Families with good china want to show it in the dining room and keep cutlery, linen and everyday dishes in the same place. They need a china hutch cabinet: a glazed display above a closed buffet base with drawers and cupboards, to stand with traditional dark-wood furniture. The china should be seen from the front and sides, backs included, and be lit on every level from a 230 V socket, with a switch in easy reach.

Children live in these homes. Glass must be safety glass, and the cabinet must not fall when a child hangs on an open door. It stands in heated rooms at 30 to 65% relative humidity, against masonry or against studs at 400, 406, 600 or 610 mm centres. Two people carry it in and set it up. Sales are 400 a year.

| Need | Target or limit |
|---|---|
| Overall size | at most 1,500 mm wide, 2,200 mm high, 600 mm out from the wall |
| Mass | at most 130 kg in all; 70 kg for any load carried in |
| Display heights | lowest china at least 800 mm up; highest shelf at most 1,750 mm |
| Plates | one row of 270 mm dinner plates stood on edge |
| Loads, evenly spread | 30 kg a shelf, 15 kg on the floor of display and cupboard, 5 kg a drawer |
| Sag under these loads | under 0.5% of the span |
| Drawers | at least 250 mm travel; pull under 40 N when loaded |
| Doors | open at least 110°; release at 10 to 40 N |
| Stability | a 25 kg child on the outer edge of one open door |
| Uneven floor | 8 mm |
| Skirting board | up to 30 mm thick |
| Light | at least 800 lm |

## Design

## What the brief loads

Three cases set the structure.

- **China.** A 30 kg shelf across a cabinet over a metre wide is mainly a sag problem.
- **A child on a door.** An open door puts 25 kg about 0.62 m in front of the front feet: 245 N × 0.62 m = 152 N·m. I estimate that the closed, empty cabinet resists about 190 N·m, and that opening every door and drawer takes off some 80. It would tip, so it must be tied to the wall.
- **Damp.** From 30 to 65% humidity, hardwood gains about six points of moisture and grows about 0.25% a point across the grain. Wide parts must not be solid boards.

## Main choices

| Choice | Alternative | Why it loses |
|---|---|---|
| Two cases, stacked on site | One tall case | Stripped of doors, drawers and shelves it still weighs about 70 kg by estimate, which leaves no margin |
| Each shelf in two halves, with uprights at mid-width | One full-width glass shelf | 8 mm glass would sag 6.6 mm on 1,140 mm, or 0.58%; 10 mm glass weighs 10.6 kg, against 3.2 kg for a half |
| Ball-bearing slides | Wooden runners | At 250 mm travel a 9 kg drawer presses with about 153 N down and 63 N up; at a friction of 0.3 that is 65 N of pull |
| Wall straps | Free-standing | It tips, as above |

The cases are 1,220 mm wide. The base top lies at 877 mm, so the display floor is at 899 mm, above the dining table. The shelves follow at about 1,220 and 1,540 mm, each movable by 32 mm up or down.

## Shelves that pass the doors

Each display half is 577.5 × 368.5 × 6 mm toughened glass on four pins: two in the side posts, one in the front mullion and one in the rear muntin. With its own 31 N and 147 N of china it sags 5 × 178 × 565³ / (384 × 70,000 × 6,630) = 0.9 mm. A pin takes 178 / 4 = 45 N of its rated 147 N.

The opening is only 555 mm wide, so each half enters tilted by 22°. A bead 8 mm wide and 10 mm proud runs up the mullion and muntin. It stops a half from sliding off its post pins at any height, even when the other half is out.

Glass also lets the light down from the roof. Two 470 lm bulbs hang there, one behind each door. The rocker switch is on the outer face of the right rear post, 1,130 mm up.

Two mirrors show the backs of the pieces, one each side of the muntin. A groove 3 mm deep in the display floor lets plates lean on them. A 270 mm plate then stands about 262 mm high, under 314 mm of clear height.

## Doors and panels

The doors close in front of the side posts and turn on loose-pin butt hinges just outside the case. They swing 195° before the door's corner meets the side. A glass door weighs about 5 kg and has three hinges; a panel door has two. The pins let the glass doors be hung last.

The hinges must also carry the child, who pulls hardest on the upper hinge of a panel door: (245 × 590 + 32 × 297) / 310 = 497 N. With the door at right angles, this pries the leaf off the post. Across its screw holes a 1.2 mm leaf would see 573 MPa and bend. The 2 mm leaf, 60 mm long, sees 497 × 13 × 6 / (47 × 2²) = 206 MPa, under mild steel's 235 MPa. Each post screw is pulled with 497 × 20 / (7 × 2) = 710 N. At 30 mm long it holds about 2,600 N in cherry by estimate; a 16 mm screw would hold half that.

A 2 kg magnetic catch sits 575 mm from the hinge pin and the knob 558 mm, so a door releases at 19.6 × 575 / 558 = 20 N.

A solid panel filling the 459 mm door opening would move about 7 mm over the year. The field is therefore veneered MDF in a mitred rim of solid cherry, which carries the moulded edge. It can be glued in and cannot rattle.

## Drawers in a moving frame

The bearers stand 505 mm apart and the box is 479.1 mm wide. That leaves 12.95 mm a side, the middle of the 12.7 to 13.2 mm that the slide accepts. A drawer front is 150 mm high and grows about 2 mm; it has 4 mm above and below. The 300 mm slides give 300 mm of travel.

## Holding it up and holding it back

Four tapered feet carry M8 levelling glides. Cabinet and full load come to about 245 kg, or 600 N a foot on average. A child on a door brings the front glide to about 600 + 245 × 986 / 366 = 1,260 N. A 100 kg glide would be 280 N short, so each is rated at 150 kg, or 1,470 N.

Two dowels locate the hutch. Two slotted plates with four M6 bolts tie the cases together at the back.

Two 3 mm steel straps hold the roof to the wall, with their wall screws 1,942 mm up. Even if the cabinet weighed nothing, the child would pull 152 / 1.94 = 78 N in all. Each strap is sized for 270 N: 270 × 33.5 / 83 = 109 MPa across a hole, well under the steel's 235 MPa. A row of holes sets the gap to the wall at 10, 20, 30 or 40 mm. Two strap positions, with 40 mm slots, suit the four stud spacings.

## Materials and making at 400 a year

This volume suits batches on standard woodworking machines. The outside is stained rosewood, to suit dark furniture.

| Pieces | Material | Process | What it asks of the shape |
|---|---|---|---|
| Posts, visible rails, uprights, mouldings, door frames, strips | Solid cherry | Moulded in lengths, cut, tenoned or bored in jigs | One section along the length; only stopped rebates, hinge seats and the rounded ends of door stiles are routed |
| Feet, drawer fronts | Solid cherry | Sawn; tapered or routed; bored | Shapes open to the cutter |
| Top, floors, ceiling, sides, backs, cupboard shelf | Veneered plywood, 3 to 22 mm | Cut and bored from sheet; display floor grooved | Visible raw edges covered by solid wood |
| Panel fields | Veneered MDF, 12 mm | Sawn | Flat, so the veneer stays whole |
| Cross rails, bearers, drawer sides and backs | Maple | Sawn, grooved, dovetailed, bored | Plain rectangular stock |
| Drawer bottoms | Plywood, 6 mm | Sawn | Fits a 6.4 mm groove |
| Straps, joining plates | S235 steel | Laser cut, zinc plated; straps bent | One bend a strap |

Glass, mirrors, hinges, catches, slides, knobs, pins, glides, screws and lighting are bought. Door and side panes are toughened; the mirrors are safety-backed. Most frame joints use 8 × 35 mm beech dowels. The base sides and panel doors have stub tenons in the grooves that already hold their panels.

## Order of assembly

1. Glue the base side frames, the front frame, and the floor with its muntin; join them.
2. Bolt on the feet; add glides, bearers with slides, and the top.
3. Staple on the back; fit the cupboard shelf, panel doors and drawers.
4. Build the hutch; add crown, side panes, mirrors, back and lighting.
5. On site, set the hutch on its dowels, bolt the plates and fix the straps. Only then fit glass shelves, bulbs and glass doors.

## Check against the brief

| Target | Verdict |
|---|---|
| Size | Met: 1,328 mm wide and 1,962 mm high over the crown, 534 mm from the wall at the widest gap |
| Mass | About 115 kg of the 130 kg by estimate; the two stripped cases share about 70 kg, so each is well under the 70 kg allowed for a load carried in; total and each case to be weighed |
| Display heights | Met: 899 mm; 1,578 mm with the top shelf in its highest holes |
| Plates | Met on the display floor; the glass shelves have no groove |
| Loads and sag | Met by calculation: glass 0.16%; cupboard shelves 0.06%; drawer bottoms, held on four sides, about 0.1%. Open: floors about 0.3% at first, taking plywood at 7 GPa and the load at mid-length as shared with the rails, but creep can add 80% and make it 0.54%. To be worked out with the rails glued to the floors, and the backs, counted in full; if still over 0.5%, the floors must be thicker |
| Drawers | Travel met, 300 mm; pull to be tested |
| Doors | Met: 195°, and 20 N from the catch's rating |
| Child on a door | Straps, hinges and front glides met by calculation; hold of plugs, roof screws, hinges and door joints to be tested |
| Uneven floor | Met: 10 mm with the thread fully engaged |
| Skirting | Met: gap up to 40 mm |
| Light, switch | Met: 940 lm; switch on the outside. Light on the display floor under full shelves isn't shown: to be measured, with a lamp added lower down if it is dark |
| Safety glass | Met: panes and shelves toughened, mirrors safety-backed |
| Humidity | Gaps met by calculation: drawers as above; at the mullion, stiles and half the mullion grow (128 + 18) × 1.5% = 2.2 mm into 3 mm; to be tested |

One load test must come before release: 25 kg on the outer edge of an open glass door and of an open panel door must prove the hinges and screws together with the door joints. If any of these gives way, the door may come down, though the straps are there to keep the case up; that part must then be made stronger before release.

Weak spots I accept:
- On a stud wall, the studs decide where the cabinet stands, to within about 14 mm.
- Screwed-on fittings are placed by their pilot holes alone, and the tenons have no lead-in. That suits hand assembly.

design.py (build123d, millimetres) builds the pieces and their assembly, and ends with product, the parts list, where each made piece names the folder of its shop programs. Its other words: bodies: what moves as one, the first standing still; joins: how the copies of a body hold; joints: a tree, each at 0 in the pose drawn; stops: copies that meet at the end of a range; cables: drawn only; order: each copy with the way it comes from, and how far; show: about six seconds of the product at work; stands: false if it is held, hung or bolted down; mounted: what a wall, door or bench holds; carries: the load of its use; yearly: how many are made in a year; spec: the ratings, loads, sizes and flows of such a product. Part 1 of 3:

FILE: design.py
"""China hutch: a glazed display case on a buffet base. The backs of both cases lie at y = 0."""
from math import acos, atan2, degrees, hypot, radians, tan

from build123d import *


# Cases
WIDTH = 1220
BASE_D, HUTCH_D = 420, 440  # from the back to the face of the doors
FOOT_Z, MID_Z, FRIEZE_Z, TOP_Z = 106, 628, 808, 855  # undersides of floor, middle rail, frieze and top
HUTCH_H = 1030
BOARD = 22  # floors, top, rails and what stands between the doors
THIN_BOARD = 18  # floor and ceiling of the hutch, cupboard shelf
PLY, BACK_T = 6, 3
GROOVE_W = 6.4  # takes the thickest 6 mm plywood
SIDE_T, POST = 25, 70  # side frames
SIDE_RAIL, SIDE_HEAD = 65, 122  # their rails; the wide one stands behind the crown
HEAD_RAIL = 40  # behind the crown
CROSS_RAIL, REAR_RAIL = 56, 60
BACK_LAP, MIRROR_LAP = 20, 6
MULLION, MUNTIN = 36, 120  # between the doors; between the two mirrors
FLANGE_W, FLANGE_T = 60, 20  # behind the mullion: shuts the gaps and carries the catches
OVERHANG, NOSE = 42, 8
EASE, ARRIS = 3, 1.5  # rounded edges
CUTTER_R = 3  # corners of routed recesses
PLATE_GROOVE_Y, PLATE_GROOVE_R, PLATE_GROOVE_DEEP = -70, 4, 3
FOOT_TOP, FOOT_END = 72, 46
FOOT_BOLT, FOOT_BOLT_IN, FOOT_BOLT_OUT = 40, 48, 32  # hanger bolt M8 x 80, from the foot's outer faces

HALF = WIDTH / 2
INNER = WIDTH - 2 * SIDE_T
BASE_SIDE, HUTCH_SIDE = BASE_D - BOARD, HUTCH_D - BOARD
BASE_H = TOP_Z - FOOT_Z
HUTCH_Z = TOP_Z + BOARD
DECK_Z = MID_Z + BOARD
ROOF_Z = HUTCH_Z + HUTCH_H
HEAD_Z = ROOF_Z - HEAD_RAIL
BACK_W = INNER + 2 * BACK_LAP - 1
SIDES = (-1, 1)

# Doors and glazing
DOOR_T, STILE, RAIL, WIDE_RAIL = 20, 64, 84, 90  # the wide rails are those of the panel doors
REVEAL, GAP, END_GAP = 2, 3, 4  # at the hinges, at the mullion, above and below
GROOVE, TENON, PANEL_PLAY = 10, 9.5, 1.2
GLASS_T, GLASS_PLAY, GLASS_BED = 3, 1.5, 1  # the bed is silicone
PAD_W, PAD_T, PAD_ROOM = 20, 2, 1.5  # foam pads between mirror and back
REBATE_W, REBATE_D = 8, 13
PANEL_T, PANEL_STEP, PANEL_ROUND, PANEL_LEDGE, PANEL_RISE = 22, 1, 6, 12, 6
RIM_W, FIELD_T = 35, 12  # a panel's solid rim, and the veneered field in it
BEVEL = 30  # degrees, on panels and drawer fronts

DOOR_W = HALF - REVEAL - MULLION / 2 - GAP
DOOR_X = HALF - REVEAL - DOOR_W / 2
GLASS_DOOR_H = HEAD_Z - HUTCH_Z - BOARD - 2 * END_GAP
PANEL_DOOR_H = MID_Z - FOOT_Z - BOARD - 2 * END_GAP
GLASS_DOOR_Z = (HUTCH_Z + BOARD + HEAD_Z) / 2
PANEL_DOOR_Z = (FOOT_Z + BOARD + MID_Z) / 2
DOOR_LIGHT = (DOOR_W - 2 * STILE, GLASS_DOOR_H - 2 * RAIL)
SIDE_LIGHT = (HUTCH_SIDE - 2 * POST, HUTCH_H - SIDE_RAIL - SIDE_HEAD)
PANEL_LIGHT = (DOOR_W - 2 * STILE, PANEL_DOOR_H - 2 * WIDE_RAIL)
STRIP_T = REBATE_D - GLASS_T - GLASS_BED
MIRROR_DEEP = GLASS_T + PAD_ROOM

# Drawers; z counts from the top of the middle rail
FRONT_T, FRONT_MARGIN, FRONT_RISE = 30, 6, 10
BOX_D, BOX_H, BOX_T, BOX_TAIL, BOX_Z = 380, 120, 15, 12, 10
HOUSING, BOTTOM_Z = 6, 20
DOVETAIL, DOVETAIL_ANGLE, DOVETAIL_PLAY = 10, 14, 0.1  # play on each flank
BEARER_T, BEARER_H = 18, 60
SLIDE_L, SLIDE_W, SLIDE_T, SLIDE_BALL, SLIDE_HOLE = 300, 12.7, 1, 3.2, 4.5  # full-extension ball-bearing slide 35 x 300
SLIDE_RAILS, SLIDE_MIDDLE = (35, 28, 21), 3.4  # heights of its cabinet, middle and drawer rail; from the bearer to the middle rail
CABINET_HOLES, DRAWER_HOLES = (37, 165, 261), (35, 150, 265)  # from its front end
SLIDE_Y, SLIDE_Z = 2, 40
SLIDE_GAP = SLIDE_W + 0.25  # from bearer to drawer side; a slide opens to 0.5 over its width and never closes under it
STAGE = SLIDE_L / 2  # travel of the middle rail, and of the drawer rail in it

FRONT_H = FRIEZE_Z - DECK_Z - 2 * END_GAP
FRONT_Z = END_GAP + FRONT_H / 2
SLOT_END, FRONT_GROOVE_Z = BOX_Z + BOX_H - FRONT_Z, BOTTOM_Z + GROOVE_W / 2 - FRONT_Z  # from the front's middle
BEARER_X = INNER / 2 - DOOR_X - BEARER_T / 2  # from the drawer's middle
BEARER_L = BASE_SIDE - BACK_T
BOX_W = 2 * (BEARER_X - SLIDE_GAP) - BEARER_T
BOX_IN = BOX_W - 2 * BOX_T
FLARE = DOVETAIL * tan(radians(DOVETAIL_ANGLE))

# Shelves: each is two halves on four pins, which go in aslant through the doors
SHELF_Z, CUPBOARD_SHELF_Z = (1220, 1540), 370  # undersides
SHELF_GLASS, EDGE_W, EDGE_H = 6, 18, 20
SHELF_BED, SHELF_LIPPING = 0.6, 8  # silicone in the edge's groove; on the cupboard's shelf
BEAD_W, BEAD_H, BEAD_PLAY = 8, 10, 1  # parting bead up each mullion and muntin: stops each half at both inner corners, at any height
PIN_D, PIN_UP, PIN_IN, PIN_X, PIN_PITCH, PIN_COLLAR = 5, 3, 48, 12, 32, 1.5  # system 32 shelf pins
SHELF_TILT, TILT_ROOM = 22, 7  # degrees, to pass a door; for the edge to swing past the mullion
SHELF_GAP = BEAD_W + 2 * BEAD_PLAY  # between the halves
SHELF_W = (INNER - SHELF_GAP) / 2 - PIN_COLLAR - 1
SHELF_X = (SHELF_W + SHELF_GAP) / 2
SHELF_SET = FLANGE_T + PIN_COLLAR + 0.5  # from the front of the sides
EDGE_L = SHELF_W - FLANGE_W / 2 - TILT_ROOM  # the edge ends beside the mullion, so that the glass itself lies on all four pins
SHELF_REAR = -BACK_T - BOARD - PIN_COLLAR - 1

# Lighting: a G45 bulb in an E14 holder behind each glass door
LAMP_Y = -HUTCH_D / 2
HOLDER_H, HOLDER_CAP, HOLDER_SKIRT, HOLDER_DEEP, E14 = 53, 26, 28, 26, 13.8
BULB_D, BULB_L = 45, 80
JUNCTION_AT, JUNCTION_SIZE, JUNCTION_EARS, JUNCTION_EAR_T = (560, -68), (30, 50, 18), (-32, 32), 3
SWITCH_L, SWITCH_W, SWITCH_H, SWITCH_PIVOT, SWITCH_EARS, SWITCH_EAR_T = 62, 24, 17.5, 14.3, (-16, 16), 3
SWITCH_Y, SWITCH_Z = -28, 1130  # screwed to the outer face of the hutch's right rear post
JUNCTION_ENTRIES = [(x, s * JUNCTION_SIZE[1] / 2, 11) for x, s in ((-7, -1), (7, -1), (0, 1))]
PLUG_W, PLUG_T = 35.3, 13.7  # CEE 7/16
CORD_D = 5

# Dowels, 8 x 35, and where they stand
DOWEL_D, DOWEL_L, DOWEL_IN, THROUGH_DOWEL_L = 8, 35, 14, 50
FACE_HOLE, END_HOLE = DOWEL_IN + 1, DOWEL_L - DOWEL_IN + 1
SIDE_DOWELS, CROSS_DOWELS, REAR_DOWELS, MULLION_DOWELS = (-96, 96), (12, 44), (18, 42), (-9, 9)
MUNTIN_DOWELS = [(-18, -13), (18, -13)]
BEARER_DOWELS = (CROSS_RAIL / 2, BEARER_L - CROSS_RAIL / 2)
FOOT_DOWELS = [(SIDE_T / 2, FOOT_BOLT), (FOOT_BOLT, SIDE_T / 2)]  # bored for either hand; the one under the post is used
LOCATING_HOLE = 9  # in the hutch's front posts: they drop dry over two dowels in the base's top

# Fittings
HINGE_L, HINGE_LEAF, HINGE_T, HINGE_K, HINGE_PIN, HINGE_TIP = 60, 20, 2, 7, 3, 1.6  # loose-pin butt hinge 60 x 40 x 2
HINGE_HOLES = [(13, -20), (13, 20)]
POST_SCREW_L = 30  # a child on an open door pulls at these
GLASS_HINGES, PANEL_HINGES = (-330, 0, 330), (-155, 155)  # from the door's middle; the upper pin lifts out under the nosing
HINGE_OFF, HINGE_OUT = (BOARD - DOOR_T) / 2, 1.5  # the pin lies midway between door and post, and just outside the case
HINGE_X = HINGE_OUT + REVEAL  # from the pin to the door's edge
HINGE_LET, HINGE_ROOM = HINGE_K / 2 - HINGE_OFF, 1
HINGE_SEAT, HINGE_REACH = HINGE_L + 2 * HINGE_ROOM, HINGE_LEAF + HINGE_ROOM - HINGE_X
# Degrees: a door folds right back, until the rounded corner of its face meets the side of the case
CORNER = (HINGE_X + EASE, HINGE_OFF + DOOR_T - EASE)
SWING = int(90 + degrees(acos((EASE - HINGE_OUT) / hypot(*CORNER)) + atan2(*CORNER)))
CATCH_H, CATCH_EAR, CATCH_Y, CATCH_HOLES = 13, 3, 6.9, (-15, 15)  # magnetic catch 40 x 13
STRIKE_T, STRIKE_HOLES = 1.2, (-11.5, 11.5)
CATCH_X = FLANGE_W / 2 - MULLION / 2 - GAP  # its seat, from the door's edge
KNOB_L, KNOB_W, KNOB_T, KNOB_H = 50, 30, 16, 28
WASHER_T, LOCK_WASHER_T = 1, 0.9  # ISO 7093 and DIN 127 B, M4
GLIDE_AF, GLIDE_H, GLIDE_STUD, GLIDE_PITCH, INSERT_FLANGE = 24, 5, 25, 1.25, 1.2  # levelling glide M8
FOOT_H = FOOT_Z - GLIDE_H - INSERT_FLANGE
PLATE_W, PLATE_T, PLATE_X, BOLT_IN, BOLT_HOLE, PLATE_SLOT = 25, 2, (-450, 450), 20, 7, 13  # M6 bolts
PLATE_PITCH = BOARD + 2 * BOLT_IN
STRAP_L, STRAP_W, STRAP_H, STRAP_T = 130, 60, 50, 3  # against tipping, 270 N each
STRAP_X = (403, 303)  # for wall studs at 400 to 406 or at 600 to 610 centres
STRAP_SCREWS, STRAP_HOLE, STRAP_PILOT = (-50, -80), 4.5, 3
STRAP_HOLES = range(-90, -29, 10)  # set the wall 10 to 40 behind the back
WALL_GAP, WALL_SCREW_Z, WALL_SLOT = 30, 35, (40, 5.5)  # clears a skirting with its shoe; clears a drill-driver
WALL_PLUG_L, WALL_SCREW_L = 50, 60  # the screw passes strap and plug by more than its diameter
BACK_SCREWS_X, BACK_SCREW_IN = range(-550, 551, 220), 12  # in the stretchers; in the posts, from their outer face
BACK_SCREWS_Z = [HUTCH_H * k / 6 for k in range(1, 6)]
PILOT, BIG_PILOT, SCREW_HOLE = 2.1, 2.5, 3.5  # wood screws 3 and 3.5
FOOT_PILOT, FOOT_HOLE, FOOT_WASHER_T = 6, 9, 2  # ISO 7093 M8
KNOB_HOLE, M6_INSERT_HOLE, M8_INSERT_HOLE = 4.5, 9.5, 11.5  # M4 screws, screw-in inserts


def outline(corners):
    """A face through (u, v) corners; a third number rounds that corner."""
    with BuildSketch() as sketch:
        Polygon(*[c[:2] for c in corners], align=None)
        for u, v, r in [c for c in corners if len(c) == 3]:
            fillet(sketch.vertices().sort_by_distance((u, v, 0))[0], r)
    return sketch.sketch


def both_sides(half):
    return half + [(-c[0], *c[1:]) for c in reversed(half)]


def facing(point, normal):
    return Plane(point, z_dir=normal).location


def bore(points, normal, d, depth):
    with Locations(*[facing(p, normal) for p in points]):
        Hole(d / 2, depth)


def block(x, y, z, mode=Mode.ADD):
    with Locations((min(x), min(y), min(z))):
        return Box(*[abs(b - a) for a, b in (x, y, z)], align=Align.MIN, mode=mode)


def about(size, middle=0):
    return middle - size / 2, middle + size / 2


# Moulded sections. Frame members: across from the outer edge, and deep from the outer face.
def frame_section(w, t, inner="plain", outer=None, arris=True):
    """Inner edge plain, grooved or rebated; outer edge rounded unless it is given."""
    cheek = (t - GROOVE_W) / 2
    edge = {"plain": [(w, t)],
            "groove": [(w, cheek), (w - GROOVE, cheek), (w - GROOVE, t - cheek), (w, t - cheek), (w, t)],
            "rebate": [(w, t - REBATE_D), (w - REBATE_W, t - REBATE_D), (w - REBATE_W, t)]}[inner]
    return [(w, 0, ARRIS) if arris else (w, 0), *edge, *(outer or [(0, t), (0, 0, EASE)])]


SQUARE = [(0, SIDE_T), (0, 0)]
FOR_BACK = [(BACK_T, SIDE_T - BACK_LAP), (0, SIDE_T - BACK_LAP), (0, 0)]
FOR_MIRROR = [(BACK_T + MIRROR_DEEP, SIDE_T), (BACK_T + MIRROR_DEEP, SIDE_T - MIRROR_LAP), (BACK_T, SIDE_T - MIRROR_LAP)]
GLASS_STILE, GLASS_RAIL = frame_section(STILE, DOOR_T), frame_section(RAIL, DOOR_T, "rebate")
PANEL_STILE, PANEL_RAIL = frame_section(STILE, DOOR_T, "groove"), frame_section(WIDE_RAIL, DOOR_T, "groove")
BASE_FRONT_POST = frame_section(POST, SIDE_T, "groove")
BASE_REAR_POST = frame_section(POST, SIDE_T, "groove", [(BACK_T, SIDE_T), *FOR_BACK])
BASE_SIDE_RAIL = frame_section(SIDE_RAIL, SIDE_T, "groove", SQUARE)
HUTCH_FRONT_POST = frame_section(POST, SIDE_T)
HUTCH_REAR_POST = frame_section(POST, SIDE_T, outer=FOR_MIRROR + FOR_BACK)
HUTCH_SIDE_RAIL = {w: frame_section(w, SIDE_T, "rebate", SQUARE, w == SIDE_RAIL) for w in (SIDE_RAIL, SIDE_HEAD)}  # the wide one's arris is sanded
STRIP = [(0, 0), (0, STRIP_T, ARRIS), (-REBATE_W, STRIP_T), (-REBATE_W, 0)]
DIVIDER = both_sides([(MULLION / 2, 0, ARRIS), (MULLION / 2, BOARD)])
TEE = both_sides([(MULLION / 2, 0, ARRIS), (MULLION / 2, BOARD), (FLANGE_W / 2, BOARD), (FLANGE_W / 2, BOARD + FLANGE_T),
                  (BEAD_W / 2, BOARD + FLANGE_T), (BEAD_W / 2, BOARD + FLANGE_T + BEAD_H, ARRIS)])
MUNTIN_BEAD = [(BEAD_W / 2, -BOARD - BEAD_H, ARRIS), (BEAD_W / 2, -BOARD)]
BASE_MUNTIN = both_sides([*MUNTIN_BEAD, (FLANGE_W / 2, -BOARD, ARRIS), (FLANGE_W / 2, 0)])
HUTCH_MUNTIN = both_sides([*MUNTIN_BEAD, (MUNTIN / 2, -BOARD, ARRIS), (MUNTIN / 2, -MIRROR_DEEP),
                           (MUNTIN / 2 - MIRROR_LAP, -MIRROR_DEEP), (MUNTIN / 2 - MIRROR_LAP, 0)])
# Lengthwise mouldings: (y, z)
NOSING = [(BOARD, 0), (BOARD, BOARD), (-NOSE, BOARD, 6), (-NOSE, 0, 6)]
FRONT_RAIL = {h: [(BOARD, 0), (BOARD, h), (0, h), (0, 0, ARRIS)] for h in (TOP_Z - FRIEZE_Z, HEAD_RAIL)}
SILL = [(BOARD, 0), (BOARD, BOARD), (0, BOARD, EASE), (0, 0)]
LIPPING = [(0, 0), (0, BOARD), (-OVERHANG, BOARD, 12), (-OVERHANG, 0, 8)]
CROWN = [(0, 0), (0, 48), (-34, 95), (-54, 95, ARRIS), (-54, 76, ARRIS), (-46, 76), (-46, 66, ARRIS), (-42, 66),
         (-17, 29), (-14, 29), (-14, 19, ARRIS), (-6, 19), (-6, 0, ARRIS)]
STRETCHER = [(0, 0), (0, REAR_RAIL - REBATE_W), (-MIRROR_DEEP, REAR_RAIL - REBATE_W), (-MIRROR_DEEP, REAR_RAIL), (-BOARD, REAR_RAIL), (-BOARD, 0)]
LIP = (EDGE_H - SHELF_GLASS) / 2
SHELF_EDGE = [(0, -LIP, ARRIS), (EDGE_W, -LIP), (EDGE_W, 0), (EDGE_W - GROOVE, 0), (EDGE_W - GROOVE, SHELF_GLASS + SHELF_BED),
              (EDGE_W, SHELF_GLASS + SHELF_BED), (EDGE_W, SHELF_GLASS + LIP), (0, SHELF_GLASS + LIP, ARRIS)]
# Raised edges: (in from the edge, height over the back)
SLOPE = tan(radians(BEVEL))
TONGUE, TONGUE_T = GROOVE - PANEL_PLAY + PANEL_STEP, GROOVE_W - 0.2
PANEL_EDGE = [(0, 0), (0, TONGUE_T), (TONGUE, TONGUE_T), (TONGUE, PANEL_T - PANEL_RISE, PANEL_ROUND),
              (TONGUE + PANEL_LEDGE, PANEL_T - PANEL_RISE), (TONGUE + PANEL_LEDGE + PANEL_RISE / SLOPE, PANEL_T)]
FRONT_EDGE = [(0, 0), (0, FRONT_T - FRONT_RISE), (FRONT_MARGIN, FRONT_T - FRONT_RISE), (FRONT_MARGIN + FRONT_RISE / SLOPE, FRONT_T)]
PANEL_RIM = [(u - RIM_W, *rest) for u, *rest in PANEL_EDGE] + [(0, PANEL_T), (0, PANEL_T - FIELD_T), (GROOVE, PANEL_T - FIELD_T), (GROOVE, 0)]
FIELD = [size + 2 * (GROOVE - PANEL_PLAY - RIM_W) for size in PANEL_LIGHT]

FRONT, REAR, LEFT, RIGHT, UP, DOWN = (0, -1, 0), (0, 1, 0), (-1, 0, 0), (1, 0, 0), (0, 0, 1), (0, 0, -1)


def rail_dowels(w):
    return 20, w - 26


def pin_holes(heights, rows=(PIN_IN,), y=SIDE_T):
    """Three holes in each row for a shelf at each of these heights."""
    bore([(x, y, z - PIN_UP + k * PIN_PITCH) for x in rows for z in heights for k in (-1, 0, 1)], REAR, PIN_D, 11.5)


def hinge_seats(heights):
    """Shallow housings across a post's front edge, with their pilot holes."""
    for z in heights:
        block((0, HINGE_LET), (0, SIDE_T), about(HINGE_SEAT, z), Mode.SUBTRACT)
        bore([(0, u - HINGE_OUT, z + v) for u, v in HINGE_HOLES], LEFT, BIG_PILOT, POST_SCREW_L + 1)


def rebate(x, t, z):
    """The stopped glass rebate in a stile's inner edge at x, along the light from z[0] to z[1]."""
    low, high = z[0] - REBATE_W, z[1] + REBATE_W
    corners = [(x, low), (x, high), (x - REBATE_W, high, CUTTER_R), (x - REBATE_W, low, CUTTER_R)]
    extrude(Plane.XZ.offset(-t) * outline(corners), REBATE_D, dir=FRONT, mode=Mode.SUBTRACT)


def raised(edge, w, h):
    """A board with its back at y = 0 and the edge moulded all round."""
    wide, thick = edge[-1]
    with BuildPart() as board:
        with BuildLine(Plane.XZ):
            Polyline((0, -h / 2), (w / 2, -h / 2), (w / 2, h / 2), (-w / 2, h / 2), (-w / 2, -h / 2), close=True)
        with BuildSketch(Plane((0, 0, -h / 2), UP, RIGHT)):
            add(outline([*edge, (wide, 0)]))
        sweep(transition=Transition.RIGHT)
        block(about(w - 2 * wide), (-thick, 0), about(h - 2 * wide))
    return board.part


def handed(part, hand):
    return part if hand > 0 else mirror(part, Plane.YZ)


# Base
def make_base_front_post(hand):
    with BuildPart() as post:
        extrude(outline(BASE_FRONT_POST), BASE_H)
        hinge_seats([PANEL_DOOR_Z + z - FOOT_Z for z in PANEL_HINGES])
        bore([(x, SIDE_T, MID_Z + BOARD / 2 - FOOT_Z) for x in CROSS_DOWELS], REAR, DOWEL_D, FACE_HOLE)
        bore([(0, SIDE_T / 2, (FRIEZE_Z + TOP_Z) / 2 - FOOT_Z)], LEFT, DOWEL_D, END_HOLE)
        bore([(FOOT_BOLT + NOSE - BOARD, SIDE_T / 2, 0)], DOWN, DOWEL_D, END_HOLE)
        pin_holes([CUPBOARD_SHELF_Z - FOOT_Z])
    return handed(post.part, hand)


def make_base_rear_post(hand):
    with BuildPart() as post:
        extrude(outline(BASE_REAR_POST), BASE_H)
        bore([(BACK_T + x, SIDE_T, MID_Z + BOARD / 2 - FOOT_Z) for x in CROSS_DOWELS], REAR, DOWEL_D, FACE_HOLE)
        bore([(BACK_T + BOARD / 2, SIDE_T, BASE_H - z) for z in REAR_DOWELS], REAR, DOWEL_D, FACE_HOLE)
        bore([(FOOT_BOLT, SIDE_T / 2, 0)], DOWN, DOWEL_D, END_HOLE)
        pin_holes([CUPBOARD_SHELF_Z - FOOT_Z])
    return handed(post.part, hand)


def tenoned(section, shoulders, t):
    """A rail with a stub tenon at each end."""
    with BuildPart() as rail:
        extrude(outline(section), shoulders / 2 + TENON, both=True)
        for s in SIDES:
            for cheek in ((0, (t - GROOVE_W) / 2), ((t + GROOVE_W) / 2, t)):
                block((0, section[0][0]), cheek, (s * shoulders / 2, s * (shoulders / 2 + GROOVE)), Mode.SUBTRACT)
    return rail.part

def make_base_side_rail(upper):
    with BuildPart() as rail:
        add(tenoned(BASE_SIDE_RAIL, BASE_SIDE - 2 * POST, SIDE_T))
        if upper:
            bore([(0, SIDE_T / 2, z) for z in SIDE_DOWELS], LEFT, DOWEL_D, END_HOLE)
        else:
            bore([(BOARD / 2, SIDE_T, z) for z in SIDE_DOWELS], REAR, DOWEL_D, FACE_HOLE)
    return rail.part


def make_side_panel():
    with BuildPart() as panel:
        Box(BASE_SIDE - 2 * (POST - GROOVE + 1), PLY, BASE_H - 2 * (SIDE_RAIL - GROOVE + 1))
    return panel.part


FOOT_PLACES = [Pos(x, y, FOOT_Z) * Rot(0, 0, 90 * k) for k, (x, y) in
               enumerate([(-HALF, NOSE - BASE_D), (HALF, NOSE - BASE_D), (HALF, 0), (-HALF, 0)])]

def make_base_floor():
    with BuildPart() as floor:
        block(about(INNER), (-BASE_SIDE, -BACK_T), (0, BOARD))
        bore([(s * INNER / 2, y - BASE_SIDE / 2, BOARD / 2) for s in SIDES for y in SIDE_DOWELS], RIGHT, DOWEL_D, END_HOLE)
        bore([(x, y - BACK_T, BOARD) for x, y in MUNTIN_DOWELS], UP, DOWEL_D, FACE_HOLE)
        bore([(foot * Pos(FOOT_BOLT, FOOT_BOLT, -FOOT_Z)).position for foot in FOOT_PLACES], DOWN, FOOT_HOLE, BOARD)
    return floor.part


def make_cross_rail():
    with BuildPart() as rail:
        block(about(INNER), (0, CROSS_RAIL), (0, BOARD))
        bore([(s * INNER / 2, y, BOARD / 2) for s in SIDES for y in CROSS_DOWELS], RIGHT, DOWEL_D, END_HOLE)
        bore([(s * DOOR_X + k * BEARER_X, CROSS_RAIL / 2, BOARD) for s in SIDES for k in SIDES], UP, DOWEL_D, FACE_HOLE)
        bore([(x, CROSS_RAIL + y, 0) for x, y in MUNTIN_DOWELS], DOWN, DOWEL_D, FACE_HOLE)  # left empty in the front one
    return rail.part


def make_stretcher():
    with BuildPart() as rail:
        extrude(Plane.YZ * outline(STRETCHER), INNER / 2, both=True)
        bore([(s * INNER / 2, -BOARD / 2, z) for s in SIDES for z in REAR_DOWELS], RIGHT, DOWEL_D, END_HOLE)
        bore([(x, 0, BOLT_IN) for x in PLATE_X], REAR, M6_INSERT_HOLE, 16)  # left empty in the topmost one
        bore([(x, y, REAR_RAIL) for x, y in MUNTIN_DOWELS], UP, DOWEL_D, FACE_HOLE)  # these and the pilots are left empty in the base
        bore([(x, 0, BOLT_IN) for x in BACK_SCREWS_X], REAR, PILOT, 14)
    return rail.part


def make_nosing():
    with BuildPart() as nosing:
        extrude(Plane.YZ * outline(NOSING), HALF, both=True)
        bore([(x, BOARD / 2, BOARD) for x in MULLION_DOWELS], UP, DOWEL_D, BOARD)
    return nosing.part


def make_front_rail(h):
    with BuildPart() as rail:
        extrude(Plane.YZ * outline(FRONT_RAIL[h]), HALF, both=True)
        bore([(x, BOARD / 2, 0) for x in MULLION_DOWELS], DOWN, DOWEL_D, FACE_HOLE)
        bore([(s * (HALF - SIDE_T / 2), BOARD, h / 2) for s in SIDES], REAR, DOWEL_D, FACE_HOLE)
    return rail.part


def make_divider():
    with BuildPart() as divider:
        extrude(outline(DIVIDER), FRIEZE_Z - DECK_Z)
        bore([(x, BOARD / 2, z) for x in MULLION_DOWELS for z in (0, FRIEZE_Z - DECK_Z)], UP, DOWEL_D, END_HOLE)
    return divider.part


def make_mullion(glazed):
    door_h, shelves = (GLASS_DOOR_H, [z - GLASS_DOOR_Z for z in SHELF_Z]) if glazed else (PANEL_DOOR_H, [CUPBOARD_SHELF_Z - PANEL_DOOR_Z])
    with BuildPart() as mullion:
        extrude(outline(TEE), door_h / 2 + END_GAP, both=True)
        for s, depth in zip(SIDES, (END_HOLE, END_HOLE if glazed else FACE_HOLE)):  # the shallow holes stop the through dowels
            bore([(x, BOARD / 2, s * (door_h / 2 + END_GAP)) for x in MULLION_DOWELS], UP, DOWEL_D, depth)
        bore([(s * FLANGE_W / 2, DOOR_T + STRIKE_T + CATCH_Y, z) for s in SIDES for z in CATCH_HOLES], RIGHT, PILOT, 14)
        pin_holes(shelves, (-PIN_X, PIN_X), BOARD + FLANGE_T)
    return mullion.part


def make_muntin(glazed):
    """The upright in the middle of the back, which carries the shelves' rear pins."""
    low, high = (HUTCH_Z + REAR_RAIL, ROOF_Z - REAR_RAIL) if glazed else (FOOT_Z + BOARD, MID_Z)
    with BuildPart() as muntin:
        extrude(outline(HUTCH_MUNTIN if glazed else BASE_MUNTIN), high - low)
        bore([(x, y, z) for x, y in MUNTIN_DOWELS for z in (0, high - low)], UP, DOWEL_D, END_HOLE)
        pin_holes([z - low for z in (SHELF_Z if glazed else [CUPBOARD_SHELF_Z])], (-PIN_X, PIN_X), -BOARD)
        if glazed:
            bore([(0, 0, z - REAR_RAIL) for z in BACK_SCREWS_Z], REAR, PILOT, 14)
    return muntin.part


LOCATORS = [(s * (HALF - SIDE_T / 2), POST / 2 - HUTCH_SIDE) for s in SIDES]


def make_top():
    with BuildPart() as top:
        block(about(WIDTH), (-BASE_D, 0), (0, BOARD))
        bore([(s * (HALF - SIDE_T / 2), y - BASE_SIDE / 2, 0) for s in SIDES for y in SIDE_DOWELS], DOWN, DOWEL_D, FACE_HOLE)
        bore([(x, y, BOARD) for x, y in LOCATORS], UP, DOWEL_D, FACE_HOLE)
    return top.part


def make_moulding(section, length, mitres):
    """Crown, lipping or panel rim; length is that of its glued back, mitres names the mitred ends."""
    with BuildPart() as moulding:
        extrude(Plane.YZ * outline(section), length, both=True)
        for s in SIDES:
            split(bisect_by=Plane((s * length / 2, 0, 0), z_dir=(-s, -1 if s in mitres else 0, 0)))
    return moulding.part


def make_foot():
    with BuildPart() as foot:
        for z, size in ((0, FOOT_TOP), (-FOOT_H, FOOT_END)):
            with BuildSketch(Plane.XY.offset(z)):
                Rectangle(size, size, align=Align.MIN)
        loft(ruled=True)
        bore([(x, y, 0) for x, y in FOOT_DOWELS], UP, DOWEL_D, FACE_HOLE)
        bore([(FOOT_BOLT, FOOT_BOLT, 0)], UP, FOOT_PILOT, FOOT_BOLT_IN + 2)
        bore([(FOOT_END / 2, FOOT_END / 2, -FOOT_H)], DOWN, M8_INSERT_HOLE, GLIDE_STUD + 1)
    return foot.part


BACK_SCREWS = [(x, s * (HUTCH_H / 2 - BOLT_IN)) for x in BACK_SCREWS_X for s in SIDES]
BACK_SCREWS += [(k * (HALF - BACK_SCREW_IN), z - HUTCH_H / 2) for k in (-1, 0, 1) for z in BACK_SCREWS_Z]


def make_back(h, end, screws=()):
    """end: -1 (bottom) or 1 (top), where the fixing plates are bolted on."""
    with BuildPart() as back:
        block(about(BACK_W), (-BACK_T, 0), about(h))
        bore([(x, 0, end * (h / 2 - BOLT_IN)) for x in PLATE_X], REAR, BOLT_HOLE, BACK_T)
        if screws:
            bore([(x, 0, z) for x, z in screws], REAR, SCREW_HOLE, BACK_T)
    return back.part


def make_cupboard_shelf():
    with BuildPart() as shelf:
        block(about(SHELF_W), (SHELF_SET + SHELF_LIPPING - BASE_SIDE, SHELF_REAR), (0, THIN_BOARD))
    return shelf.part


def make_shelf_lipping():
    with BuildPart() as lipping:
        block(about(SHELF_W), (0, SHELF_LIPPING), (0, THIN_BOARD))
    return lipping.part


# Drawers: y = 0 is the back of the drawer front
def make_drawer_front():
    slot = [(BOX_T / 2 - FLARE, 0), (BOX_T / 2, -DOVETAIL)]
    with BuildPart() as front:
        add(raised(FRONT_EDGE, DOOR_W, FRONT_H))
        for s in SIDES:
            x = s * (BOX_W - BOX_T) / 2
            extrude(Pos(x, 0, SLOT_END) * outline(both_sides(slot)), FRONT_H, dir=DOWN, mode=Mode.SUBTRACT)
            with Locations(facing((x, -DOVETAIL / 2, SLOT_END), REAR)):
                Cone(BOX_T / 2, BOX_T / 2 - FLARE, DOVETAIL, mode=Mode.SUBTRACT)
        block(about(BOX_W - BOX_T), (-HOUSING, 0), about(GROOVE_W, FRONT_GROOVE_Z), Mode.SUBTRACT)
        bore([(0, 0, 0)], REAR, KNOB_HOLE, FRONT_T)
    return front.part


def make_drawer_side(hand):
    with BuildPart() as side:
        block((0, BOX_T), (-TENON, BOX_D + BOX_TAIL), (BOX_Z, BOX_Z + BOX_H))
        block((0, HOUSING), (-DOVETAIL, BOX_D + BOX_TAIL), (BOTTOM_Z, BOTTOM_Z + GROOVE_W), Mode.SUBTRACT)
        for x, s in ((0, 1), (BOX_T, -1)):
            flank = [(x, 0), (x + s * (FLARE + DOVETAIL_PLAY), 0), (x + s * DOVETAIL_PLAY, -DOVETAIL), (x, -DOVETAIL)]
            extrude(outline(flank), 2 * BOX_H, dir=UP, mode=Mode.SUBTRACT)
        block((0, HOUSING), (BOX_D - BOX_T, BOX_D), (0, 2 * BOX_H), Mode.SUBTRACT)
        bore([(BOX_T, SLIDE_Y + y, SLIDE_Z) for y in DRAWER_HOLES], RIGHT, BIG_PILOT, 12)
    return handed(side.part, hand)


def make_drawer_back():
    with BuildPart() as back:
        block(about(BOX_IN + 2 * HOUSING), (-BOX_T, 0), (BOTTOM_Z + PLY, BOX_Z + BOX_H))
    return back.part


def make_drawer_bottom():
    with BuildPart() as bottom:
        block(about(BOX_IN + 2 * HOUSING - 1), (0.5 - HOUSING, BOX_D), (0, PLY))
    return bottom.part


def make_bearer():
    """Stands on the cross rails; its pilots go through, so that it takes a slide on either face."""
    with BuildPart() as bearer:
        block(about(BEARER_T), (0, BEARER_L), (0, BEARER_H))
        bore([(0, y, 0) for y in BEARER_DOWELS], DOWN, DOWEL_D, END_HOLE)
        bore([(BEARER_T / 2, SLIDE_Y + y, SLIDE_Z) for y in CABINET_HOLES], RIGHT, BIG_PILOT, BEARER_T)
    return bearer.part


# Hutch
BOARD_IN = {SIDE_RAIL: BOARD - THIN_BOARD / 2, SIDE_HEAD: THIN_BOARD / 2}  # middle of floor and ceiling, from their side rail's edge


def hutch_post(section):
    heights = [*rail_dowels(SIDE_RAIL), *[HUTCH_H - z for z in rail_dowels(SIDE_HEAD)]]
    with BuildPart() as post:
        extrude(outline(section), HUTCH_H)
        rebate(POST, SIDE_T, (SIDE_RAIL, HUTCH_H - SIDE_HEAD))
        bore([(POST, SIDE_T / 2, z) for z in heights], RIGHT, DOWEL_D, FACE_HOLE)
        pin_holes([z - HUTCH_Z for z in SHELF_Z])
    return post.part


def make_hutch_front_post(hand):
    with BuildPart() as post:
        add(hutch_post(HUTCH_FRONT_POST))
        hinge_seats([GLASS_DOOR_Z + z - HUTCH_Z for z in GLASS_HINGES])
        bore([(0, SIDE_T / 2, HUTCH_H - HEAD_RAIL / 2)], LEFT, DOWEL_D, END_HOLE)
        bore([(POST / 2, SIDE_T / 2, 0)], DOWN, LOCATING_HOLE, END_HOLE + 1)
    return handed(post.part, hand)


def make_hutch_rear_post(hand):
    with BuildPart() as post:
        add(hutch_post(HUTCH_REAR_POST))
        bore([(BACK_T + BOARD / 2, SIDE_T, z) for d in REAR_DOWELS for z in (d, HUTCH_H - d)], REAR, DOWEL_D, FACE_HOLE)
        bore([(BACK_T, BACK_SCREW_IN, z) for z in BACK_SCREWS_Z], LEFT, PILOT, 14)
        if hand < 0:  # the right one carries the switch
            bore([(y - SWITCH_Y, 0, SWITCH_Z - HUTCH_Z) for y in SWITCH_EARS], FRONT, PILOT, 14)
    return handed(post.part, hand)


def make_hutch_side_rail(w):
    with BuildPart() as rail:
        extrude(outline(HUTCH_SIDE_RAIL[w]), SIDE_LIGHT[0] / 2, both=True)
        bore([(x, SIDE_T / 2, s * SIDE_LIGHT[0] / 2) for x in rail_dowels(w) for s in SIDES], UP, DOWEL_D, END_HOLE)
        bore([(BOARD_IN[w], SIDE_T, z) for z in SIDE_DOWELS], REAR, DOWEL_D, FACE_HOLE)
    return rail.part


def make_hutch_board(floor):
    with BuildPart() as board:
        block(about(INNER), (-HUTCH_SIDE, -BACK_T - BOARD), (-THIN_BOARD, 0))
        bore([(s * INNER / 2, y - HUTCH_SIDE / 2, -THIN_BOARD / 2) for s in SIDES for y in SIDE_DOWELS], RIGHT, DOWEL_D, END_HOLE)
        if floor:  # a groove for plates that lean on the mirror
            with Locations((0, PLATE_GROOVE_Y, PLATE_GROOVE_R - PLATE_GROOVE_DEEP)):
                Cylinder(PLATE_GROOVE_R, INNER, rotation=(0, 90, 0), mode=Mode.SUBTRACT)
        else:
            bore([(s * x, y, 0) for s in SIDES for x in STRAP_X for y in STRAP_SCREWS], UP, STRAP_PILOT, 14)
            bore([(s * DOOR_X, LAMP_Y, 0) for s in SIDES], UP, HOLDER_SKIRT + 0.5, THIN_BOARD)
            bore([(JUNCTION_AT[0], JUNCTION_AT[1] + y, 0) for y in JUNCTION_EARS], UP, PILOT, 14)
    return board.part


def make_sill():
    with BuildPart() as sill:
        extrude(Plane.YZ * outline(SILL), HALF, both=True)
        bore([(x, BOARD / 2, BOARD) for x in MULLION_DOWELS], UP, DOWEL_D, FACE_HOLE)
    return sill.part


def make_shelf_edge():
    with BuildPart() as edge:
        extrude(Plane.YZ * outline(SHELF_EDGE), EDGE_L / 2, both=True)
    return edge.part


def strip_lengths(light):
    """Upright strips stand between the level ones, which stop short of the rebate's round corners."""
    return light[1], light[0] + 2 * (REBATE_W - CUTTER_R)


def make_strip(length):
    with BuildPart() as strip:
        extrude(outline(STRIP), length / 2, both=True)
    return strip.part


# Doors: the face lies at y = 0
def make_stile(glazed, hinged):
    section, h, hinges = (GLASS_STILE, GLASS_DOOR_H, GLASS_HINGES) if glazed else (PANEL_STILE, PANEL_DOOR_H, PANEL_HINGES)
    with BuildPart() as stile:
        extrude(outline(section), h / 2, both=True)
        ends = [(0, -h / 2, EASE), (DOOR_T, -h / 2), (DOOR_T, h / 2), (0, h / 2, EASE)]
        extrude(Plane.YZ * outline(ends), STILE, both=True, mode=Mode.INTERSECT)
        if glazed:
            rebate(STILE, DOOR_T, about(DOOR_LIGHT[1]))
            bore([(STILE, DOOR_T / 2, s * (h / 2 - z)) for s in SIDES for z in rail_dowels(RAIL)], RIGHT, DOWEL_D, FACE_HOLE)
        if hinged:
            with BuildSketch(Plane.XZ.offset(-DOOR_T)):
                with Locations(*[(0, z) for z in hinges]):
                    RectangleRounded(2 * HINGE_REACH, HINGE_SEAT, CUTTER_R)
            extrude(amount=HINGE_LET, mode=Mode.SUBTRACT)
            bore([(u - HINGE_X, DOOR_T, z + v) for z in hinges for u, v in HINGE_HOLES], REAR, BIG_PILOT, 17)
        else:
            bore([(STILE / 2, DOOR_T, 0)], REAR, KNOB_HOLE, DOOR_T)
            bore([(CATCH_X + CATCH_H / 2, DOOR_T, z) for z in STRIKE_HOLES], REAR, PILOT, 12)
    return stile.part


def make_glass_door_rail():
    with BuildPart() as rail:
        extrude(outline(GLASS_RAIL), DOOR_LIGHT[0] / 2, both=True)
        bore([(x, DOOR_T / 2, s * DOOR_LIGHT[0] / 2) for x in rail_dowels(RAIL) for s in SIDES], UP, DOWEL_D, END_HOLE)
    return rail.part


def make_panel_door_rail():
    return tenoned(PANEL_RAIL, PANEL_LIGHT[0], DOOR_T)

def make_raised_panel():
    """The field; it is glued into the mitred rim, and the two are sanded flush."""
    with BuildPart() as field:
        block(about(FIELD[0]), (-PANEL_T, FIELD_T - PANEL_T), about(FIELD[1]))
    return field.part

def make_fixing_plate():
    with BuildPart() as plate:
        with BuildSketch():
            SlotOverall(PLATE_PITCH + PLATE_W, PLATE_W)
            with Locations((PLATE_PITCH / 2, 0)):
                Circle(BOLT_HOLE / 2, mode=Mode.SUBTRACT)
            with Locations((-PLATE_PITCH / 2, 0)):
                SlotOverall(PLATE_SLOT, BOLT_HOLE, mode=Mode.SUBTRACT)
        extrude(amount=PLATE_T)
    return plate.part


def make_wall_strap():
    """Its foot lies on z = 0, its upright against the wall."""
    foot, wall = WALL_GAP - STRAP_L, WALL_GAP - STRAP_T
    with BuildPart() as strap:
        with BuildSketch(Plane.YZ):
            add(outline([(foot, 0), (WALL_GAP, 0, 2 * STRAP_T), (WALL_GAP, STRAP_H), (wall, STRAP_H), (wall, STRAP_T, STRAP_T), (foot, STRAP_T)]))
        extrude(amount=STRAP_W / 2, both=True)
        bore([(0, y, STRAP_T) for y in STRAP_HOLES], UP, STRAP_HOLE, STRAP_T)
        with BuildSketch(Plane.XZ.offset(-WALL_GAP)):
            with Locations((0, WALL_SCREW_Z)):
                SlotOverall(*WALL_SLOT)
        extrude(amount=STRAP_T, mode=Mode.SUBTRACT)
    return strap.part


# Bought parts
PANE_LAP = REBATE_W - GLASS_PLAY
MIRROR_W, MIRROR_H = (INNER - MUNTIN) / 2 + 2 * (MIRROR_LAP - GLASS_PLAY), HUTCH_H - 2 * (REAR_RAIL - PANE_LAP)
SHELF_GLASS_Y = (SHELF_SET - HUTCH_SIDE, SHELF_REAR)


def make_glass(x, y, z):
    with BuildPart() as glass:
        block(x, y, z)
    return glass.part


def make_pane(light):
    return make_glass(about(light[0] + 2 * PANE_LAP), (-GLASS_T, 0), about(light[1] + 2 * PANE_LAP))


def make_pad():
    with BuildPart() as pad:
        block(about(PAD_W), (0, PAD_T), about(PAD_W))
    return pad.part


def turned(profile):
    """A round part from its (r, z) profile."""
    with BuildPart() as part:
        revolve(Plane.XZ * outline(profile), Axis.Z)
    return part.part


def make_dowel(length):
    r, low, high = DOWEL_D / 2, -DOWEL_IN, length - DOWEL_IN
    return turned([(0, low), (r - 1, low), (r, low + 1), (r, high - 1), (r - 1, high), (0, high)])


def make_screw(d, length, pan=0, pointed=True):
    """Countersunk, or with a pan head of that height; cross recess."""
    tip = [(0, -length), (0.04 * d, -length), (d / 2, 1.2 * d - length)] if pointed else [(0, -length), (d / 2, -length)]
    head = [(d / 2, 0), (0.97 * d, 0), (0.97 * d, pan, pan / 2), (0, pan)] if pan else [(d / 2, -d / 2), (d, 0), (0, 0)]
    with BuildPart() as screw:
        add(turned(tip + head))
        with Locations((0, 0, pan)):
            for angle in (0, 90):
                Box(0.9 * d, 0.2 * d, 0.8 * d, rotation=(0, 0, angle), mode=Mode.SUBTRACT)
    return screw.part


def make_bolt():
    with BuildPart() as bolt:
        add(turned([(0, -20), (3, -20), (3, 0), (7.25, 0), (7.25, 1), (5.6, 2), (0, 2)]))
        with BuildSketch(Plane.XY.offset(2)):
            RegularPolygon(2, 6, major_radius=False)
        extrude(amount=-2.6, mode=Mode.SUBTRACT)
    return bolt.part


def make_washer(bore_d, d, t):
    return turned([(bore_d / 2, 0), (d / 2, 0), (d / 2, t), (bore_d / 2, t)])


def make_insert(m, d, length, socket, flange=0):
    """Machine thread m inside, wood thread d outside; its mouth, with the key's socket, lies at z = 0."""
    mouth = [(d / 2, -INSERT_FLANGE), (flange / 2, -INSERT_FLANGE), (flange / 2, 0)] if flange else [(d / 2, 0)]
    with BuildPart() as insert:
        add(turned([(m / 2, 0), (m / 2, -length), (d / 2 - 1.5, -length), (d / 2, 2 - length), *mouth]))
        with BuildSketch():
            RegularPolygon(m / 2 + 0.1, 6, major_radius=False)
        extrude(amount=-socket, mode=Mode.SUBTRACT)
    return insert.part


def make_glide():
    with BuildPart() as glide:
        add(turned([(0, 0), (4, 0), (4, GLIDE_STUD), (0, GLIDE_STUD)]))
        with BuildSketch():
            RegularPolygon(GLIDE_AF / 2, 6, major_radius=False)
        extrude(amount=-GLIDE_H)
    return glide.part


def make_hanger_bolt():
    return turned([(0, -FOOT_BOLT_IN), (4, 6 - FOOT_BOLT_IN), (4, FOOT_BOLT_OUT), (0, FOOT_BOLT_OUT)])


def make_dome_nut():
    with BuildPart() as nut:
        add(turned([(0, 0), (6.15, 0), (6.15, 16, 6), (0, 16)]))
        with BuildSketch():
            RegularPolygon(6.5, 6, major_radius=False)
        extrude(amount=6.4)
        Hole(4, 9.6)
    return nut.part


def make_wall_plug():
    return turned([(1.9, 0), (1.9, -WALL_PLUG_L), (4, -WALL_PLUG_L), (4, -1), (5.5, -1), (5.5, 0)])


def make_slide_rail(k):
    """0: cabinet, 1: middle, 2: drawer rail. The slide opens to +x, and lies on the bearer at z = 0."""
    h, x = SLIDE_RAILS[k], ((-SLIDE_L, 0), (3 - SLIDE_L, -1), (3 - SLIDE_L, 0))[k]
    web, lip, t = ((0, 10.9, SLIDE_T), (SLIDE_MIDDLE, 11.3, SLIDE_T), (SLIDE_GAP, 5.2, -SLIDE_T))[k]
    with BuildPart() as rail:
        block(x, about(h), (web, lip))
        block(x, about(h - 2 * SLIDE_T), (web + t, lip), Mode.SUBTRACT)
        for other in ((1,), (0, 2), (1,))[k]:
            middle = -SLIDE_L * (0.74, 0.5, 0.26)[other]
            with Locations(*[facing((middle, s * (h + SLIDE_RAILS[other] - 2 * SLIDE_T) / 4, 7.6), RIGHT) for s in SIDES]):
                if k == 1:
                    Cylinder(SLIDE_BALL / 2, 0.44 * SLIDE_L)
                else:
                    Cylinder(SLIDE_BALL / 2 + 0.05, SLIDE_L, mode=Mode.SUBTRACT)
        bore([(-u, 0, web) for u in (DRAWER_HOLES if k == 2 else CABINET_HOLES)], UP, 10 if k == 1 else SLIDE_HOLE, SLIDE_T)
        if k == 0:  # the rear stop, and the lugs that end each stage
            block((-SLIDE_L, SLIDE_T - SLIDE_L), about(h / 3), (0, SLIDE_W - 3))
            block((6 - STAGE, 10 - STAGE), (6, 10), (web, 3))
        elif k == 1:
            block((3 - SLIDE_L, 6 - SLIDE_L), (6, 10), (1.4, web))
        else:
            block((-16 - STAGE, -12 - STAGE), about(4), (7, web))
    return rail.part


def make_slide_catch():
    """On the middle rail's front end; it is pushed aside to let the drawer on and off."""
    with BuildPart() as catch:
        block((-12, -2), about(4), (SLIDE_MIDDLE + SLIDE_T, 8))
    return catch.part


def make_lamp_holder():
    """Its entry lies at z = 0; the bulb screws in from +z."""
    r, floor = HOLDER_SKIRT / 2, HOLDER_H - HOLDER_DEEP
    return turned([(0, 10), (5, 10), (5, 0), (8, 0), (8, 7), (15.5, 12, 6), (15.5, HOLDER_CAP), (r, HOLDER_CAP), (r, HOLDER_H),
                   (r - 3, HOLDER_H), (r - 3, HOLDER_H - 8), (E14 / 2, HOLDER_H - 8), (E14 / 2, floor), (0, floor)])  # its contacts are left off


def make_shade_ring():
    r = HOLDER_SKIRT / 2
    return turned([(r, 0), (21.5, 0), (21.5, 3, 1), (r + 3, 3), (r + 3, 8), (r, 8)])


def make_bulb():
    with BuildPart() as bulb:
        add(turned([(0, 0), (2, 0), (E14 / 2, 5), (E14 / 2, 21), (8.75, 21), (9.5, 28, 15), (19, 46), (0, 46)]))
        with Locations((0, 0, BULB_L - BULB_D / 2)):
            Sphere(BULB_D / 2)
    return bulb.part


def make_cord_grip():
    return turned([(3.5, -7), (5, -7), (5, 0), (6.5, 0), (6.5, 14, 1), (3.5, 14)])  # its clamping screw is left off


def make_junction():
    """Two cords enter at the front and one at the rear."""
    w, length, h = JUNCTION_SIZE
    with BuildPart() as box:
        with BuildSketch():
            RectangleRounded(w, length, 4)
        extrude(amount=h)
        with BuildSketch():
            SlotCenterToCenter(JUNCTION_EARS[1] - JUNCTION_EARS[0], 10, rotation=90)
        extrude(amount=JUNCTION_EAR_T)
        bore([(0, y, 0) for y in JUNCTION_EARS], UP, SCREW_HOLE, JUNCTION_EAR_T)
        bore(JUNCTION_ENTRIES, REAR, CORD_D + 1, 9)
    return box.part


def make_switch():
    """The cord runs along x, and the rocker faces +z."""
    with BuildPart() as shell:
        Box(SWITCH_L, SWITCH_W, SWITCH_H, align=(Align.CENTER, Align.CENTER, Align.MIN))
        fillet(shell.edges().filter_by(Axis.Z), 8)
        with BuildSketch():
            SlotCenterToCenter(SWITCH_EARS[1] - SWITCH_EARS[0], 10, rotation=90)
        extrude(amount=SWITCH_EAR_T)
        bore([(0, y, 0) for y in SWITCH_EARS], UP, SCREW_HOLE, SWITCH_EAR_T)
        block(about(16.5), about(9.4), (SWITCH_H / 2, SWITCH_H), Mode.SUBTRACT)
        bore([(0, 0, SWITCH_PIVOT)], REAR, 2.1, 5.7)
        bore([(s * SWITCH_L / 2, 0, SWITCH_H / 2) for s in SIDES], RIGHT, CORD_D + 1, 9)
    return shell.part


def make_rocker():
    with BuildPart() as rocker:
        extrude(Plane.XZ * Rot(0, 0, 8) * outline(both_sides([(7.5, -1.5), (7, 4.6), (0.5, 3.7)])), 4.5, both=True)
        Cylinder(1, 11, rotation=(90, 0, 0))
    return rocker.part


def make_plug():
    """CEE 7/16: the pins point to -z."""
    with BuildPart() as plug:
        for z, w, h in ((0, PLUG_W, PLUG_T), (19, PLUG_W, PLUG_T), (34, 17, 10), (52, 8, 6)):
            with BuildSketch(Plane.XY.offset(z)):
                SlotOverall(w, h)
        loft(ruled=True)
        with GridLocations(18.6, 0, 2, 1):
            Cylinder(2, 19, align=(Align.CENTER, Align.CENTER, Align.MAX))
    return plug.part


def make_brad():
    return turned([(0, -20), (0.6, -18), (0.6, -1.3), (0.9, -0.6), (0.9, 0), (0, 0)])


def make_staple():
    with BuildPart() as staple:
        block(about(12.8), about(0.95), (-13.35, 0.65))
        block(about(11.5), about(0.95), (-13.35, 0), Mode.SUBTRACT)
    return staple.part


def make_shelf_pin():
    """The end at -z goes into the hole; the shelf lies on the +x face of the saddle and keeps the pin in by its collar."""
    r, collar, reach = PIN_D / 2, 5, 14.5
    with BuildPart() as pin:
        add(turned([(0, -9.5), (r, -9.5), (r, 0), (collar, 0), (collar, PIN_COLLAR), (r, PIN_COLLAR), (r, reach), (0, reach)]))
        block((0, PIN_UP), about(6), (PIN_COLLAR, reach))
    return pin.part


def make_hinge_leaf(side):
    """Shut, the knuckles along z. side 1: the post's leaf; side -1: the door's."""
    r, pitch = HINGE_K / 2, HINGE_L / 3
    y = (side * (r - HINGE_T), side * r)
    with BuildPart() as leaf:
        block((r + 0.2, HINGE_LEAF), y, about(HINGE_L))
        for k in (-1, 1) if side > 0 else (0,):
            wide = pitch if side > 0 else pitch - 0.2
            block((0, r + 0.2), y, about(wide, k * pitch))
            with Locations((0, 0, k * pitch)):
                Cylinder(r, wide)
        Cylinder(HINGE_PIN / 2 + 0.05, HINGE_L, mode=Mode.SUBTRACT)
        with Locations(*[facing((u, y[0], v), (0, -side, 0)) for u, v in HINGE_HOLES]):
            CounterSinkHole(3.6 / 2, 6.5 / 2, HINGE_T, 90)
    return leaf.part  # the lower tip is left off


def make_hinge_pin():
    r, top = HINGE_PIN / 2, HINGE_L / 2
    head = r + 1.25  # passes the post's rounded edge
    return turned([(0, 4 - top), (r, 4 - top), (r, top), (head, top), (head, top + HINGE_TIP, 0.4), (0, top + HINGE_TIP)])


def make_catch():
    """Seated on x = 0, its poles at y = 0; its slots set the door flush."""
    with BuildPart() as catch:
        block((0, CATCH_EAR), (0.8, 13), about(40))
        block((0, CATCH_H), (0.8, 13), about(20))
        for x in (2, 9.5):
            block((x, x + 1.5), (0, 0.8), about(16))
        with BuildSketch(Plane.YZ):
            with Locations(*[(CATCH_Y, z) for z in CATCH_HOLES]):
                SlotOverall(6, 3.5)
        extrude(amount=CATCH_EAR, mode=Mode.SUBTRACT)
    return catch.part


def make_strike():
    with BuildPart() as strike:
        block(about(12), (-STRIKE_T, 0), about(30))
        with Locations(*[facing((0, 0, z), REAR) for z in STRIKE_HOLES]):
            CounterSinkHole(3.4 / 2, 5.5 / 2, STRIKE_T, 90)
    return strike.part


def make_knob():
    """An oval head, long along x, on a round stem and rose."""
    head = Solid.make_sphere(1).transform_geometry(Matrix([[KNOB_L / 2, 0, 0, 0], [0, KNOB_W / 2, 0, 0], [0, 0, KNOB_T / 2, KNOB_H - KNOB_T / 2]]))
    with BuildPart() as knob:
        add(turned([(0, 0), (10, 0), (10, 2), (5.5, 4), (5.5, KNOB_H - KNOB_T / 2), (0, KNOB_H - KNOB_T / 2)]))
        add(head)
        Hole(2, 13)
    return knob.part


# Where things stand. In a side frame or a door, x runs across it, y inward from its face and z up.
def side(s, y, z):
    return Pos(s * HALF, y, z) * Rot(0, 0, 90 * s)


def edges_of(w, h):
    """The two upright edges, then the lower and the upper edge of a rectangle; x points inward."""
    return [Rot(0, angle, 0) * Pos(-size / 2, 0, 0) for angle, size in ((0, w), (180, w), (-90, h), (90, h))]


def frame_of(place, w, h):
    return [place * edge for edge in edges_of(w, h)]


BASE_SIDES = [side(s, -BASE_SIDE / 2, FOOT_Z + BASE_H / 2) for s in SIDES]
HUTCH_SIDES = [side(s, -HUTCH_SIDE / 2, HUTCH_Z + HUTCH_H / 2) for s in SIDES]
BASE_RAILS = [frame_of(place, BASE_SIDE, BASE_H)[2:] for place in BASE_SIDES]
HUTCH_RAILS = [frame_of(place, HUTCH_SIDE, HUTCH_H)[2:] for place in HUTCH_SIDES]
DOORS = [Pos(s * DOOR_X, -depth, z) * Rot(0, 90 - 90 * s, 0) for depth, z in ((HUTCH_D, GLASS_DOOR_Z), (BASE_D, PANEL_DOOR_Z)) for s in SIDES]
DOOR_FRAMES = [frame_of(door, DOOR_W, h) for door, h in zip(DOORS, 2 * [GLASS_DOOR_H] + 2 * [PANEL_DOOR_H])]  # lock stile, hinge stile, rails
DRAWERS = [Pos(s * DOOR_X, -BASE_SIDE, DECK_Z) for s in SIDES]
